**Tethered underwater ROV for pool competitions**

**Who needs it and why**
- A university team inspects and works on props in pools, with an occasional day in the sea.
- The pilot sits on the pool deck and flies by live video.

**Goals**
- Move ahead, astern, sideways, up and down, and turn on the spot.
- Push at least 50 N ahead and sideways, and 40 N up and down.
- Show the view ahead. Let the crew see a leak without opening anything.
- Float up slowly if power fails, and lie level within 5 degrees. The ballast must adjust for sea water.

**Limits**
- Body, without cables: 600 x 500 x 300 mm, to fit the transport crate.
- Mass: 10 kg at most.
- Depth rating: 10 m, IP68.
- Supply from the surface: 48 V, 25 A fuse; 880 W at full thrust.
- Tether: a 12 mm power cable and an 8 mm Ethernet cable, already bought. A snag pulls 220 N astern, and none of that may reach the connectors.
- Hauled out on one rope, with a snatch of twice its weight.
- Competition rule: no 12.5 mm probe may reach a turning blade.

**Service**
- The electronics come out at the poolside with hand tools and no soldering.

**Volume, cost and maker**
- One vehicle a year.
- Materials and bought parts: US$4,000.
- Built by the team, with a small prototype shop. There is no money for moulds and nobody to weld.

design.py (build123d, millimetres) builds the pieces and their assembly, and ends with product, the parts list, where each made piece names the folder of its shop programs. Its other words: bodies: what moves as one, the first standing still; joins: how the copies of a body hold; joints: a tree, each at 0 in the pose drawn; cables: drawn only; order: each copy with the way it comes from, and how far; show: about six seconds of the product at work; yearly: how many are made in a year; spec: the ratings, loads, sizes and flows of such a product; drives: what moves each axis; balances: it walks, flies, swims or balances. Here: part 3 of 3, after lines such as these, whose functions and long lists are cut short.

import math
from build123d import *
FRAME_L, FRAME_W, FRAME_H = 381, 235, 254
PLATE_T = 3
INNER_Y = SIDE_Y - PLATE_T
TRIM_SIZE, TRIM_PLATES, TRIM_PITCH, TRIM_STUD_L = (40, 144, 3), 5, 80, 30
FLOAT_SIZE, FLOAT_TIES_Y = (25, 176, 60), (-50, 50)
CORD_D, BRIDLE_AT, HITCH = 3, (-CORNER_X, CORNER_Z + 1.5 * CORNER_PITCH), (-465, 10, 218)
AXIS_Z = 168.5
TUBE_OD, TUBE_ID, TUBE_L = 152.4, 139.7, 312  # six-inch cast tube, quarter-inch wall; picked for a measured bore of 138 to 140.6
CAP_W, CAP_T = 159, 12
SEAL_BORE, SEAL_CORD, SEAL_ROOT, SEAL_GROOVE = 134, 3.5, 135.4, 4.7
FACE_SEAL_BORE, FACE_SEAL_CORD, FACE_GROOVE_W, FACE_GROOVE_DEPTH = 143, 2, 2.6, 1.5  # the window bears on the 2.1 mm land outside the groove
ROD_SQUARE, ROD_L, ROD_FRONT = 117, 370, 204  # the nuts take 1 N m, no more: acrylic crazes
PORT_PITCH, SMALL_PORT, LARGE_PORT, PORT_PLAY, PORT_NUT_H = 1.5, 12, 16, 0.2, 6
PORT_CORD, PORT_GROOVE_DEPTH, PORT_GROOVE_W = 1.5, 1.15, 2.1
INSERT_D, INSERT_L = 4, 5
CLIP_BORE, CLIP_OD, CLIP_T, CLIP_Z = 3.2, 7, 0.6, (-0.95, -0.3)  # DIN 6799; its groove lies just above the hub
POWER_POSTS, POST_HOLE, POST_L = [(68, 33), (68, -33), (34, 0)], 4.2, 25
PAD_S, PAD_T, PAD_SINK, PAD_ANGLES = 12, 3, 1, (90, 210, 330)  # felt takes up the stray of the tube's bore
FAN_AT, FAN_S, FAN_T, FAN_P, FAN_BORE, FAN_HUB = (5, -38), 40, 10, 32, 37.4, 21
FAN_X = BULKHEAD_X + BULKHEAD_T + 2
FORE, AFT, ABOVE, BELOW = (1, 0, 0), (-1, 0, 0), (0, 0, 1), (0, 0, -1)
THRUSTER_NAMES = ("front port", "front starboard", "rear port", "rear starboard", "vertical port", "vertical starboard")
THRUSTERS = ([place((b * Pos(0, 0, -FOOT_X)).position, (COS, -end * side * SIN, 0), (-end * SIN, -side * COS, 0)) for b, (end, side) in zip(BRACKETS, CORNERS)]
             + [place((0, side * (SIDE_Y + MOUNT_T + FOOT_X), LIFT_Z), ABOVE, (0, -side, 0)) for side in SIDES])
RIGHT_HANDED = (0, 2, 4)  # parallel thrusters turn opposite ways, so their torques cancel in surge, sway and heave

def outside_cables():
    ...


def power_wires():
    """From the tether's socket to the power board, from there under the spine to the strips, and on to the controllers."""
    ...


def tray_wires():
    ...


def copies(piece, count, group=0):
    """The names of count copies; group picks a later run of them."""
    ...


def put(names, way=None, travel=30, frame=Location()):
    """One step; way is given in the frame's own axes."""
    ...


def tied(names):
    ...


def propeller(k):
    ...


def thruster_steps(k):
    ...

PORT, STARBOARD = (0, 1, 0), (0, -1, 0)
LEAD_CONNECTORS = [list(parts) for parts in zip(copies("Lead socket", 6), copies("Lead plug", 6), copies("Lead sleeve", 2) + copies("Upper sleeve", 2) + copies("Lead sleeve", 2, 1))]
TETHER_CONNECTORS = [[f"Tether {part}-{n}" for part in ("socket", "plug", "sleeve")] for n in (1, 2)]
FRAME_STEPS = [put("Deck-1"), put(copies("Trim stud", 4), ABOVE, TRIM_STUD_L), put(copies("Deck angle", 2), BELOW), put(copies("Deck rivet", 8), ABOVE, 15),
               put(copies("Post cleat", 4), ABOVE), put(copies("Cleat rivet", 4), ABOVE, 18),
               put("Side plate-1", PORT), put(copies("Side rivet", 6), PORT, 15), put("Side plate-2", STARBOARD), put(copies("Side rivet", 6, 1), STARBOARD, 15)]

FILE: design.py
CHASSIS_STEPS = [put("Chassis-1"), put(copies("Bulkhead stud", 2), AFT, 17), put(copies("Module stud", 4), STARBOARD, 17), put(copies("Module stud", 2, 2) + copies("Board post", 3), PORT, 27)]
HOUSING_STEPS = [
    put("Rear cap-1"), put(copies("Port seal", 8) + copies("Tether seal", 2), AFT, 10),
    *[put(c, AFT, 25) for c in LEAD_CONNECTORS + TETHER_CONNECTORS],
    put("Vent plug-1", AFT, 15),  # its inner screw is closed after the vacuum test
    put("Depth sensor-1", AFT, 20), put(copies("Port nut", 8) + copies("Tether nut", 2), FORE),
    put("Plug seal-2", FORE), put("Plug seal-3", FORE),
    put("Heat bridge-1", FORE), put(copies("Bridge screw", 4), FORE, 90),  # heat paste goes under the heel, the spine and the converters
    put("@chassis", PORT, 50), put(copies("Chassis screw", 4), PORT, 12),
    put("Regulator-1", STARBOARD), put(copies("Module nut", 2, 2), STARBOARD, 12),
    {"put": ["@power stage"], "path": [[0, -10, 0], [10, 0, 0], [0, -40, 0]]}, put(copies("Converter screw", 8) + copies("Post screw", 3), STARBOARD, 25),
    *[put([f"Terminal strip-{k + 1}", *copies("Strip terminals", 4, k)], PORT) for k in range(2)], put(copies("Module nut", 4), PORT, 12),
    put(copies("Speed controller", 6), ABOVE, 15), put("Controller rack-1", ABOVE, 15), put(copies("Rack screw", 2), ABOVE, 15),
    put(copies("Phase plug", 3), PORT, 15), put(copies("Phase plug", 3, 1), STARBOARD, 15),
    put("Bulkhead-1", FORE), put(copies("Bulkhead nut", 2), FORE, 12), put(["Fan frame-1", "Fan rotor-1"], FORE, 100), put(copies("Fan screw", 2), FORE, 20),
    {"put": ["Computer-1"], "path": [[0, 2, 0], [95, 0, 0]]}, put(copies("Computer screw", 4), PORT, 10),
    put("Camera bracket-1", FORE, 35), put(copies("Shelf screw", 2), BELOW, 12), put("Camera-1", FORE), put(copies("Camera screw", 4), FORE, 10),
    put("Interface board-1", ABOVE, 15), put(copies("Board screw", 4), ABOVE, 10),
    *[put(f"Ring pad-{k + 1}", tuple(Vector(PORT).rotate(Axis.X, turn)), 8) for k, turn in enumerate(PAD_ANGLES)], put("Leak probe-1", AFT, 8),
    put("Tube-1", FORE, TUBE_L), put("@window", FORE), put(copies("Cradle", 2), BELOW, 40), put(copies("Tie rod", 4), FORE, ROD_L),
    put(copies("Rod washer", 4), FORE, 25), put(copies("Rod washer", 4, 1), AFT, 25), put(copies("Rod nut", 4), FORE, 25), put(copies("Rod nut", 4, 1), AFT, 25)]
ORDER = [
    *FRAME_STEPS, *[step for k in range(6) for step in thruster_steps(k)],
    {"group": "window", "steps": [put("Front cap-1"), put("Face seal-1", AFT, 20), put("Plug seal-1", AFT, 20)]},
    {"group": "chassis", "steps": CHASSIS_STEPS}, {"group": "power stage", "steps": [put("Power board-1"), put(copies("Converter", 2), PORT, 10)]},
    {"group": "housing", "steps": HOUSING_STEPS}, put("@housing", ABOVE, 190),
    put(copies("Cradle washer", 8), ABOVE, 10), put(copies("Cradle screw", 8), ABOVE, 20), put(copies("Cradle nut", 8), BELOW, 15),
    *[put(plate, BELOW) for plate in copies("Trim plate", TRIM_PLATES)], put(copies("Trim nut", 4), BELOW, 30),
    put(copies("Trim vial", 2), BELOW, 30), tied(copies("Vial tie", 4)), tied(copies("Lead tie", 4)), tied(copies("Post tie", 2)),
    put("Stern float-1", BELOW, FLOAT_SIZE[2]), tied(copies("Float tie", 2)), tied(copies("Stern tie", 2)), put("Cord bush-1", PORT, 10), put("Cord bush-2", STARBOARD, 10),
]


# ---------------------------------------------------------------- The product
def made(folder, material, finish):
    return {"folder": folder, "material": material, "finish": finish}


def bought(name, material, finish, grams, **more):
    return {"bought": name, "material": material, "finish": finish, "grams": grams, **more}


def stainless(name):
    return {"bought": name, "material": "stainless steel 316", "finish": "stainless steel"}


def thread(d, pitch, z0, z1, male=True):
    return [{"male": male, "d": d, "pitch": pitch, "from": [0, 0, z0], "to": [0, 0, z1]}]


def o_ring(bore, cord):
    return {"bought": f"ORING {bore}x{cord}", "material": "rubber NBR", "finish": "black rubber"}


PURPLE, YELLOW, BLACK, GREY = "#9070dc paint", "#f2b52c plastic", "black plastic", "#a4a9b2 plastic"
MOTOR = "frameless brushless outrunner motor 2810, 540 KV, 12 V 130 W, epoxy-potted"
LEAD_CONNECTOR = "wet-mate bulkhead connector M12x1.5, 3 contacts, 20 A, with inboard leads, plug and locking sleeve"
TETHER_CONNECTOR = "wet-mate bulkhead connector M16x1.5, with inboard leads, plug and locking sleeve"
STRIP = "barrier terminal strip, 4 poles, 50 A"
FAN = "axial fan 40 x 40 x 10, 5 V, 11 m3/h"
RIVET = bought("blind rivet 4 x 10, dome, aluminium, grip 5 to 6.5", "aluminium AlMg3.5", PURPLE, 0.8, set=True)  # touched in with the frame's paint after setting
SHORT_TIE = bought("cable tie 2.5 x 100, nylon, 80 N", "pa66", "white plastic", 0.3, flexible=True)
LONG_TIE = bought("cable tie 2.5 x 160, nylon, 80 N", "pa66", "white plastic", 0.5, flexible=True)
BLACK_TIE = bought("cable tie 2.5 x 200, nylon, 80 N", "pa66", BLACK, 0.6, flexible=True)
FLOAT_TIE = bought("cable tie 2.5 x 250, nylon, 80 N", "pa66", BLACK, 0.7, flexible=True)
AXES = [f"{name} propeller" for name in THRUSTER_NAMES]
THRUST_N, TORQUE, PEAK_TORQUE, RPM = 22, 0.2, 0.28, 4200
SNAG_N, BRIDLE_EYE = 120, Vector(BRIDLE_AT[0], INNER_Y + PLATE_T / 2, BRIDLE_AT[1])  # in each leg of the bridle, when the tether snags at full speed; hauling out with a snatch gives 96


def thrust(*shares, turns=3):
    return {axis: 360 * turns * share * (-1 if k in RIGHT_HANDED else 1) for k, (axis, share) in enumerate(zip(AXES, shares))}


product = {
    "name": "Tethered underwater ROV",
    "yearly": 1,
    "pieces": {
        "Side plate": made("side_plate", "aluminium 6061-T6", PURPLE),
        "Deck": made("deck", "aluminium 6061-T6", PURPLE),
        "Deck angle": made("deck_angle", "aluminium 6063-T6", PURPLE),
        "Post cleat": made("post_cleat", "aluminium 6063-T6", PURPLE),
        "Stern float": made("stern_float", "foam", "#f0c4d4 foam"),  # closed-cell
        "Trim plate": made("trim_plate", "stainless steel 316", "stainless steel"),
        "Corner bracket": made("corner_bracket", "PLA", YELLOW),
        "Thruster mount": made("thruster_mount", "acrylic", "clear"),
        "Cradle": made("cradle", "PLA", YELLOW),
        "Tube": made("tube", "acrylic", "clear"),
        "Front cap": made("front_cap", "acrylic", "clear"),
        "Rear cap": made("rear_cap", "aluminium 6061-T6", "aluminium"),
        "Duct": made("duct", "PA12", BLACK),
        "Motor base": made("motor_base", "PA12", BLACK),
        "Nose cone": made("nose_cone", "PA12", BLACK),
        "Propeller right": made("propeller_right", "PA12", BLACK),
        "Propeller left": made("propeller_left", "PA12", BLACK),
        "Rotor hub": made("rotor_hub", "aluminium 6061-T6", "aluminium"),
        "Shaft": made("shaft", "stainless steel 316", "stainless steel"),
        "Shaft collar": made("shaft_collar", "aluminium 6061-T6", "aluminium"),
        "Corner guard": made("outlet_guard", "PLA", BLACK),
        "Top guard": made("outlet_guard", "PLA", YELLOW),
        "Inlet guard": made("inlet_guard", "PETG", BLACK),
        "Inlet collar": made("inlet_collar", "PLA", YELLOW),
        "Inlet grille": made("inlet_grille", "PLA", BLACK),
        "Heat bridge": made("heat_bridge", "aluminium 6061-T6", "aluminium"),
        "Power board": made("power_board", "FR4", "black"),
        "Chassis": made("chassis", "aluminium 5052-H32", "aluminium"),
        "Controller rack": made("controller_rack", "PETG", "#f0cf7a plastic"),
        "Bulkhead": made("bulkhead", "PETG", GREY),
        "Camera bracket": made("camera_bracket", "PETG", GREY),
        "Interface board": made("interface_board", "FR4", "green"),
        "Stator": bought(MOTOR, "copper on silicon steel, in epoxy", "copper", 38),
        "Lead potting": bought("marine potting compound, two-part epoxy", "epoxy", BLACK, 1),
        "Magnet ring": bought(MOTOR, "neodymium magnets in a steel ring, in epoxy", "blackened steel", 29),
        "Sleeve bearing": bought("flanged plain bush 5 x 7 x 5, flange 11, acetal, for running in water", "acetal (POM)", "dark grey plastic", 0.22),
        "Deck rivet": RIVET, "Side rivet": RIVET,
        "Cleat rivet": bought("blind rivet 4 x 14, dome, aluminium, grip 8.5 to 10.5", "aluminium AlMg3.5", PURPLE, 1, set=True),
        # Machine screws that have no lock nut go in with a threadlocker that is safe on plastics.
        "Bracket bolt": stainless("ISO4017 M4x25"),
        "Mount bolt": bought("socket cap screw M4 x 40, threaded to the head, A4", "stainless steel 316", "stainless steel", 4.3, threads=thread(4, 0.7, 0, -40)),
        "Bracket screw": stainless("ISO7380 M3x8"), "Mount screw": stainless("ISO7380 M3x10"), "Propeller screw": stainless("ISO7380 M3x8"),
        **{f"{use} washer": stainless("ISO7089 M4") for use in ("Post", "Mount", "Cradle")}, "Foot washer": stainless("ISO7089 M3"),
        **{f"{use} nut": stainless("ISO10511 M4") for use in ("Post", "Cradle", "Trim", "Module", "Bulkhead")},
        "Cradle screw": stainless("ISO7380 M4x16"), "Trim stud": stainless(f"STUD M4x{TRIM_STUD_L}"), "Shaft clip": stainless(f"DIN6799 {CLIP_BORE}"),
        "Tie rod": stainless(f"ROD M6x{ROD_L}"), "Rod washer": {"bought": "NYLON M6", "finish": BLACK}, "Rod nut": stainless("ISO7040 M6"),
        "Foot insert": {"bought": f"INSERT M3x{INSERT_L}"},
        "Arm screw": bought("countersunk thread-forming screw ISO 7050 2.9 x 13, A4", "stainless steel 316", "stainless steel", 0.6, threads=thread(2.9, -1.3, -1.5, -13)),
        **{f"{use} screw": stainless("TAPPING 2.9x16") for use in ("Nose", "Fan")}, "Collar screw": stainless("ISO4026 M3x4"),
        "Bridge screw": stainless("ISO7380 M4x12"), "Chassis screw": stainless("ISO7380 M4x8"), "Rack screw": stainless("ISO7380 M3x12"),
        "Converter screw": stainless("ISO7380 M3x20"), "Post screw": stainless("ISO7380 M3x8"), "Board post": stainless(f"STANDOFF M3x{POST_L}"),
        "Module stud": stainless("STUD M4x15"), "Bulkhead stud": stainless("STUD M4x15"),
        "Shelf screw": stainless("TAPPING 2.9x9.5"),
        "Computer screw": stainless("TAPPING 2.2x6.5"), "Board screw": stainless("TAPPING 2.2x6.5"), "Camera screw": stainless("TAPPING 1.9x6.5"),
        "Plug seal": o_ring(SEAL_BORE, SEAL_CORD), "Face seal": o_ring(FACE_SEAL_BORE, FACE_SEAL_CORD),
        "Port seal": o_ring(SMALL_PORT + 2, PORT_CORD), "Tether seal": o_ring(LARGE_PORT + 2, PORT_CORD),
        "Lead socket": bought(LEAD_CONNECTOR, "aluminium 6061-T6", "black anodised", 13, threads=thread(SMALL_PORT, PORT_PITCH, 0, -CAP_T)),
        "Lead plug": bought(LEAD_CONNECTOR, "polyurethane", BLACK, 10),
        "Lead sleeve": bought(LEAD_CONNECTOR, "acetal (POM)", BLACK, 6),
        "Upper sleeve": bought(LEAD_CONNECTOR, "acetal (POM)", "#e07a28 plastic", 6),
        "Tether socket": bought(TETHER_CONNECTOR, "aluminium 6061-T6", "black anodised", 35, threads=thread(LARGE_PORT, PORT_PITCH, 0, -CAP_T)),
        "Tether plug": bought(TETHER_CONNECTOR, "polyurethane", BLACK, 55),
        "Tether sleeve": bought(TETHER_CONNECTOR, "acetal (POM)", BLACK, 9),
        "Vent plug": bought("vent M12x1.5 with its closing screw, anodised aluminium", "aluminium 6061-T6", "black anodised", 8, threads=thread(SMALL_PORT, PORT_PITCH, 0, -CAP_T)),
        "Depth sensor": bought("pressure sensor MS5837, 30 bar, I2C, 3.3 V, in a bulkhead housing M12x1.5", "aluminium 6061-T6", "black anodised", 13, threads=thread(SMALL_PORT, PORT_PITCH, 0, -CAP_T)),
        "Leak probe": bought("leak probe with a sponge tip, self-adhesive, with lead and plug", "FR4", "yellow plastic", 0.5),
        "Ring pad": bought("felt pad 12 x 12 x 3, self-adhesive", "felt", "grey felt", 0.1),
        "Port nut": bought("bulkhead nut M12x1.5, 17 across flats", "aluminium 6061-T6", "black anodised", 2.2, threads=thread(SMALL_PORT, PORT_PITCH, 0, PORT_NUT_H, False)),
        "Tether nut": bought("bulkhead nut M16x1.5, 22 across flats", "aluminium 6061-T6", "black anodised", 3.5, threads=thread(LARGE_PORT, PORT_PITCH, 0, PORT_NUT_H, False)),
        "Converter": bought("quarter-brick DC-DC converter module 48 V to 12 V, 50 A, 95% efficient, five DOSA pins, enabled low, with current limit and thermal cut-out", "aluminium baseplate, potted", BLACK, 80),
        "Regulator": bought("DC-DC converter module 48 V to 5 V, 3 A, potted", "ABS, potted", BLACK, 30),
        "Terminal strip": bought(STRIP, "PBT-GF30 V0", BLACK, 30),
        "Strip terminals": bought(STRIP, "brass, nickel-plated", "nickel", 4.5),
        "Speed controller": bought("brushless speed controller (ESC), reversible, 7 to 26 V, 30 A, with motor socket", "FR4 in shrink sleeve", "#2a55a8 plastic", 12),
        "Phase plug": bought("keyed plug, 3 poles, 30 A, with crimp contacts", "pa66", "yellow plastic", 1.5),  # its contacts click in once the leads are through cap and nut
        "Computer": bought("Raspberry Pi 4 Model B single-board computer, 5 V", "FR4", "#2f7d4a plastic", 46),
        "Camera": bought("Raspberry Pi camera module, 25 x 24", "FR4", "#2f7d4a plastic", 3),
        "Fan frame": bought(FAN, "pbt, glass-filled", BLACK, 9.9),
        "Fan rotor": bought(FAN, "pbt, glass-filled, on a steel ring magnet", "dark grey plastic", 6.8),
        "Trim vial": bought("screw-top vial 30 ml, 26 x 89, filled with 200 g of tungsten-iron shot of 12 g/cm3", "HDPE", "#dfe6ea plastic", 208),  # the shot packs into 28 ml
        **{f"{use} tie": SHORT_TIE for use in ("Guard", "Grille", "Collar", "Inlet")}, "Vial tie": LONG_TIE, "Lead tie": LONG_TIE,
        "Post tie": BLACK_TIE, "Stern tie": BLACK_TIE, "Float tie": FLOAT_TIE,
        "Cord bush": bought("shoulder bush 3.2 x 5 x 4, flange 8, nylon", "pa66", BLACK, 0.1),
    },
    "bodies": {
        "frame": ["Deck-1"],
        **{axis: [propeller(k), *(f"{piece}-{k + 1}" for piece in ("Rotor hub", "Magnet ring", "Shaft", "Shaft clip", "Shaft collar", "Collar screw")), *copies("Propeller screw", 2, k)] for k, axis in enumerate(AXES)},
        "fan": ["Fan rotor-1"],
    },
    "joins": [
        *[[insert, f"Duct-{k + 1}", "press"] for k in range(6) for insert in copies("Foot insert", 4, k)],  # knurled, and melted in with a hot tip
        *[[stud, "Chassis-1", "press"] for stud in copies("Board post", 3) + copies("Module stud", 6) + copies("Bulkhead stud", 2)],
        *[[stud, "Deck-1", "press"] for stud in copies("Trim stud", 4)],
        *[[converter, "Power board-1", "solder"] for converter in copies("Converter", 2)],
        *[[f"Phase plug-{k + 1}", f"Speed controller-{k + 1}", "press"] for k in range(6)],
        *[[piece, "Bulkhead-1", "glue"] for piece in (*copies("Ring pad", 3), "Leak probe-1")],
        *[[controller, "Chassis-1", "glue"] for controller in copies("Speed controller", 6)],  # thermally conducting adhesive tape
        *[[bush, f"Motor base-{k + 1}", "press"] for k in range(6) for bush in copies("Sleeve bearing", 2, k)],
        *[[f"{a}-{k + 1}", f"{b}-{k + 1}", how] for k in range(6) for a, b, how in (("Stator", "Motor base", "glue"), ("Lead potting", "Motor base", "glue"), ("Magnet ring", "Rotor hub", "glue"), ("Shaft", "Rotor hub", "press"))],
        *[[f"Inlet grille-{n}", f"Inlet collar-{n}", "glue"] for n in (1, 2)],
        *[[tie, f"{other}-{k + 1}", "tie"] for k in range(2) for tie in copies("Collar tie", 2, k) for other in ("Inlet collar", "Inlet grille")],
        *[[tie, other, "tie"] for k in range(4) for tie in copies("Inlet tie", 2, k) for other in (f"Inlet guard-{k + 1}", f"Motor base-{k + 1}")],
        *[[tie, other, "tie"] for k, guard in enumerate(copies("Corner guard", 4) + copies("Top guard", 2))
          for tie in copies("Guard tie", 2, k) for other in (guard, f"Duct-{k + 1}")],
        *[[tie, other, "tie"] for k in range(2) for tie in copies("Grille tie", 2, k) for other in (f"Inlet grille-{k + 1}", f"Motor base-{k + 5}")],
        *[[tie, f"{other}-{k + 1}", "tie"] for k in range(2) for tie in copies("Vial tie", 2, k) for other in ("Trim vial", "Side plate")],
        *[[tie, f"Side plate-{k + 1}", "tie"] for k in range(2) for tie in copies("Lead tie", 2, k)],
        *[[f"{piece}-{n}", f"Side plate-{n}", how] for n in (1, 2) for piece, how in (("Post tie", "tie"), ("Cord bush", "press"))],
        *[[tie, other, "tie"] for tie in copies("Float tie", 2) for other in ("Stern float-1", "Deck-1")],
        *[[tie, "Deck-1", "tie"] for tie in copies("Stern tie", 2)],
    ],
    "joints": [
        *[{"name": axis, "type": "hinge", "on": "frame", "moves": axis, "at": list(t.position), "axis": list(t.z_axis.direction)} for axis, t in zip(AXES, THRUSTERS)],
        {"name": "fan", "type": "hinge", "on": "frame", "moves": "fan", "at": [FAN_X, FAN_AT[0], AXIS_Z + FAN_AT[1]], "axis": FORE},  # turned by the fan's own motor
    ],
    "drives": [
        *[{"joint": axis, "by": [f"Stator-{k + 1}", f"Magnet ring-{k + 1}"], "rated": TORQUE, "peak": PEAK_TORQUE, "speed": RPM * 6} for k, axis in enumerate(AXES)],
    ],
    "balances": True,  # it swims
    # Rails
    #   48 V, 18 A at full thrust: from the surface, whose switch is the emergency stop and whose 25 A fuse guards the black cable, Tether socket-1 (30 A) and its four 2.5 mm2 leads to the power board.
    #     There a surge clamp, a 15 A fuse and 150 uF for each converter, which damp the tether, and a 1 A fuse for the Regulator.
    #   12 V, 50 A, twice: Converter-2 to Terminal strip-1 for the port thrusters, Converter-1 to Terminal strip-2 for the starboard ones. Each has 2200 uF and a clamp that takes the rotors' energy,
    #     and three branches of 1.5 mm2 with a 15 A blade fuse each, so that a short stops one thruster only.
    #   5 V, 3 A: Regulator to the interface board's fuse, and from there to the computer and the fan. 3.3 V: the interface board's own, for its chips and the sensors.
    # Loads
    #   Six motors, 11.5 A each and 16 A in bursts: Speed controller-1 to -6 (30 A, set to coast), a Phase plug, three cores to a lead socket, then the black lead. No brakes or encoders: the controllers sense the windings.
    #   Pulses: the interface board's PWM chip, a pair to each controller. The computer sets neutral when commands stop; if it hangs, the board's watchdog cuts the pulses half a second after its last beat.
    #   Inertial sensor: on the interface board. Depth sensor: green lead, and Leak probe: grey lead, to that board. The grey ribbon takes all of them to the computer.
    #     On that board only the six pulse sockets are alike; supply, computer, fan, depth sensor and leak probe each have a series or a pin count of their own.
    #   Fan: the interface board's transistor. Camera: the white ribbon to the computer. Ethernet: blue cable, Tether socket-2, its lead to the computer.
    # Wires end in ring lugs on the strips and in keyed plugs on the boards, so tray and cap part without solder; those lugs and plugs are not drawn
    # The motors are cooled by the water, and must not work in air. The bridle takes the tether's pull.
    # The rope is tied into the bridle's eye for good, for tending and for hauling out: the vehicle hangs nose down by both side plates, pulled mostly along their plane, and their posts, taken as free cantilevers, bear 2.9 times its weight.
    # Every inlet and outlet has a guard, and the surface switch is still to be off before a hand comes near.
    # Phase and return triples, pulse pairs, sensor leads and ribbons are each drawn as one round cable, and tether and rope only as far as they lie near the vehicle
    "cables": outside_cables() + power_wires() + tray_wires(),
    "order": ORDER,
    "show": [
        {"move": {**thrust(0, 0, 0, 0, 1, 1), "fan": 720}, "seconds": 1.5, "steady": True},  # dive
        {"move": {**thrust(-1, -1, -1, -1, 1.3, 1.3), "fan": 1440}, "seconds": 1.5, "steady": True},  # run ahead
        {"move": {**thrust(-2, 0, -2, 0, 1.6, 1.6), "fan": 2160}, "seconds": 1.5, "steady": True},  # turn to starboard
        {"move": {**thrust(-1, -1, -3, 1, 0.6, 0.6), "fan": 2880}, "seconds": 1.5, "steady": True},  # slide to port and rise
    ],
    "spec": {
        "grams": 8900,
        "size": [535, 451, FRAME_H], "volts": 48, "watts": 880, "ip": 68,
        "loads": [*[{"on": f"Duct-{k + 1}", "newtons": THRUST_N, "way": list(THRUSTERS[k].z_axis.direction)} for k in (0, 4)],  # a corner and a vertical thruster; the others are alike
                  {"on": "Side plate-1", "newtons": SNAG_N, "way": list((Vector(HITCH) - BRIDLE_EYE).normalized()), "at": list(BRIDLE_EYE)}],
    },
}
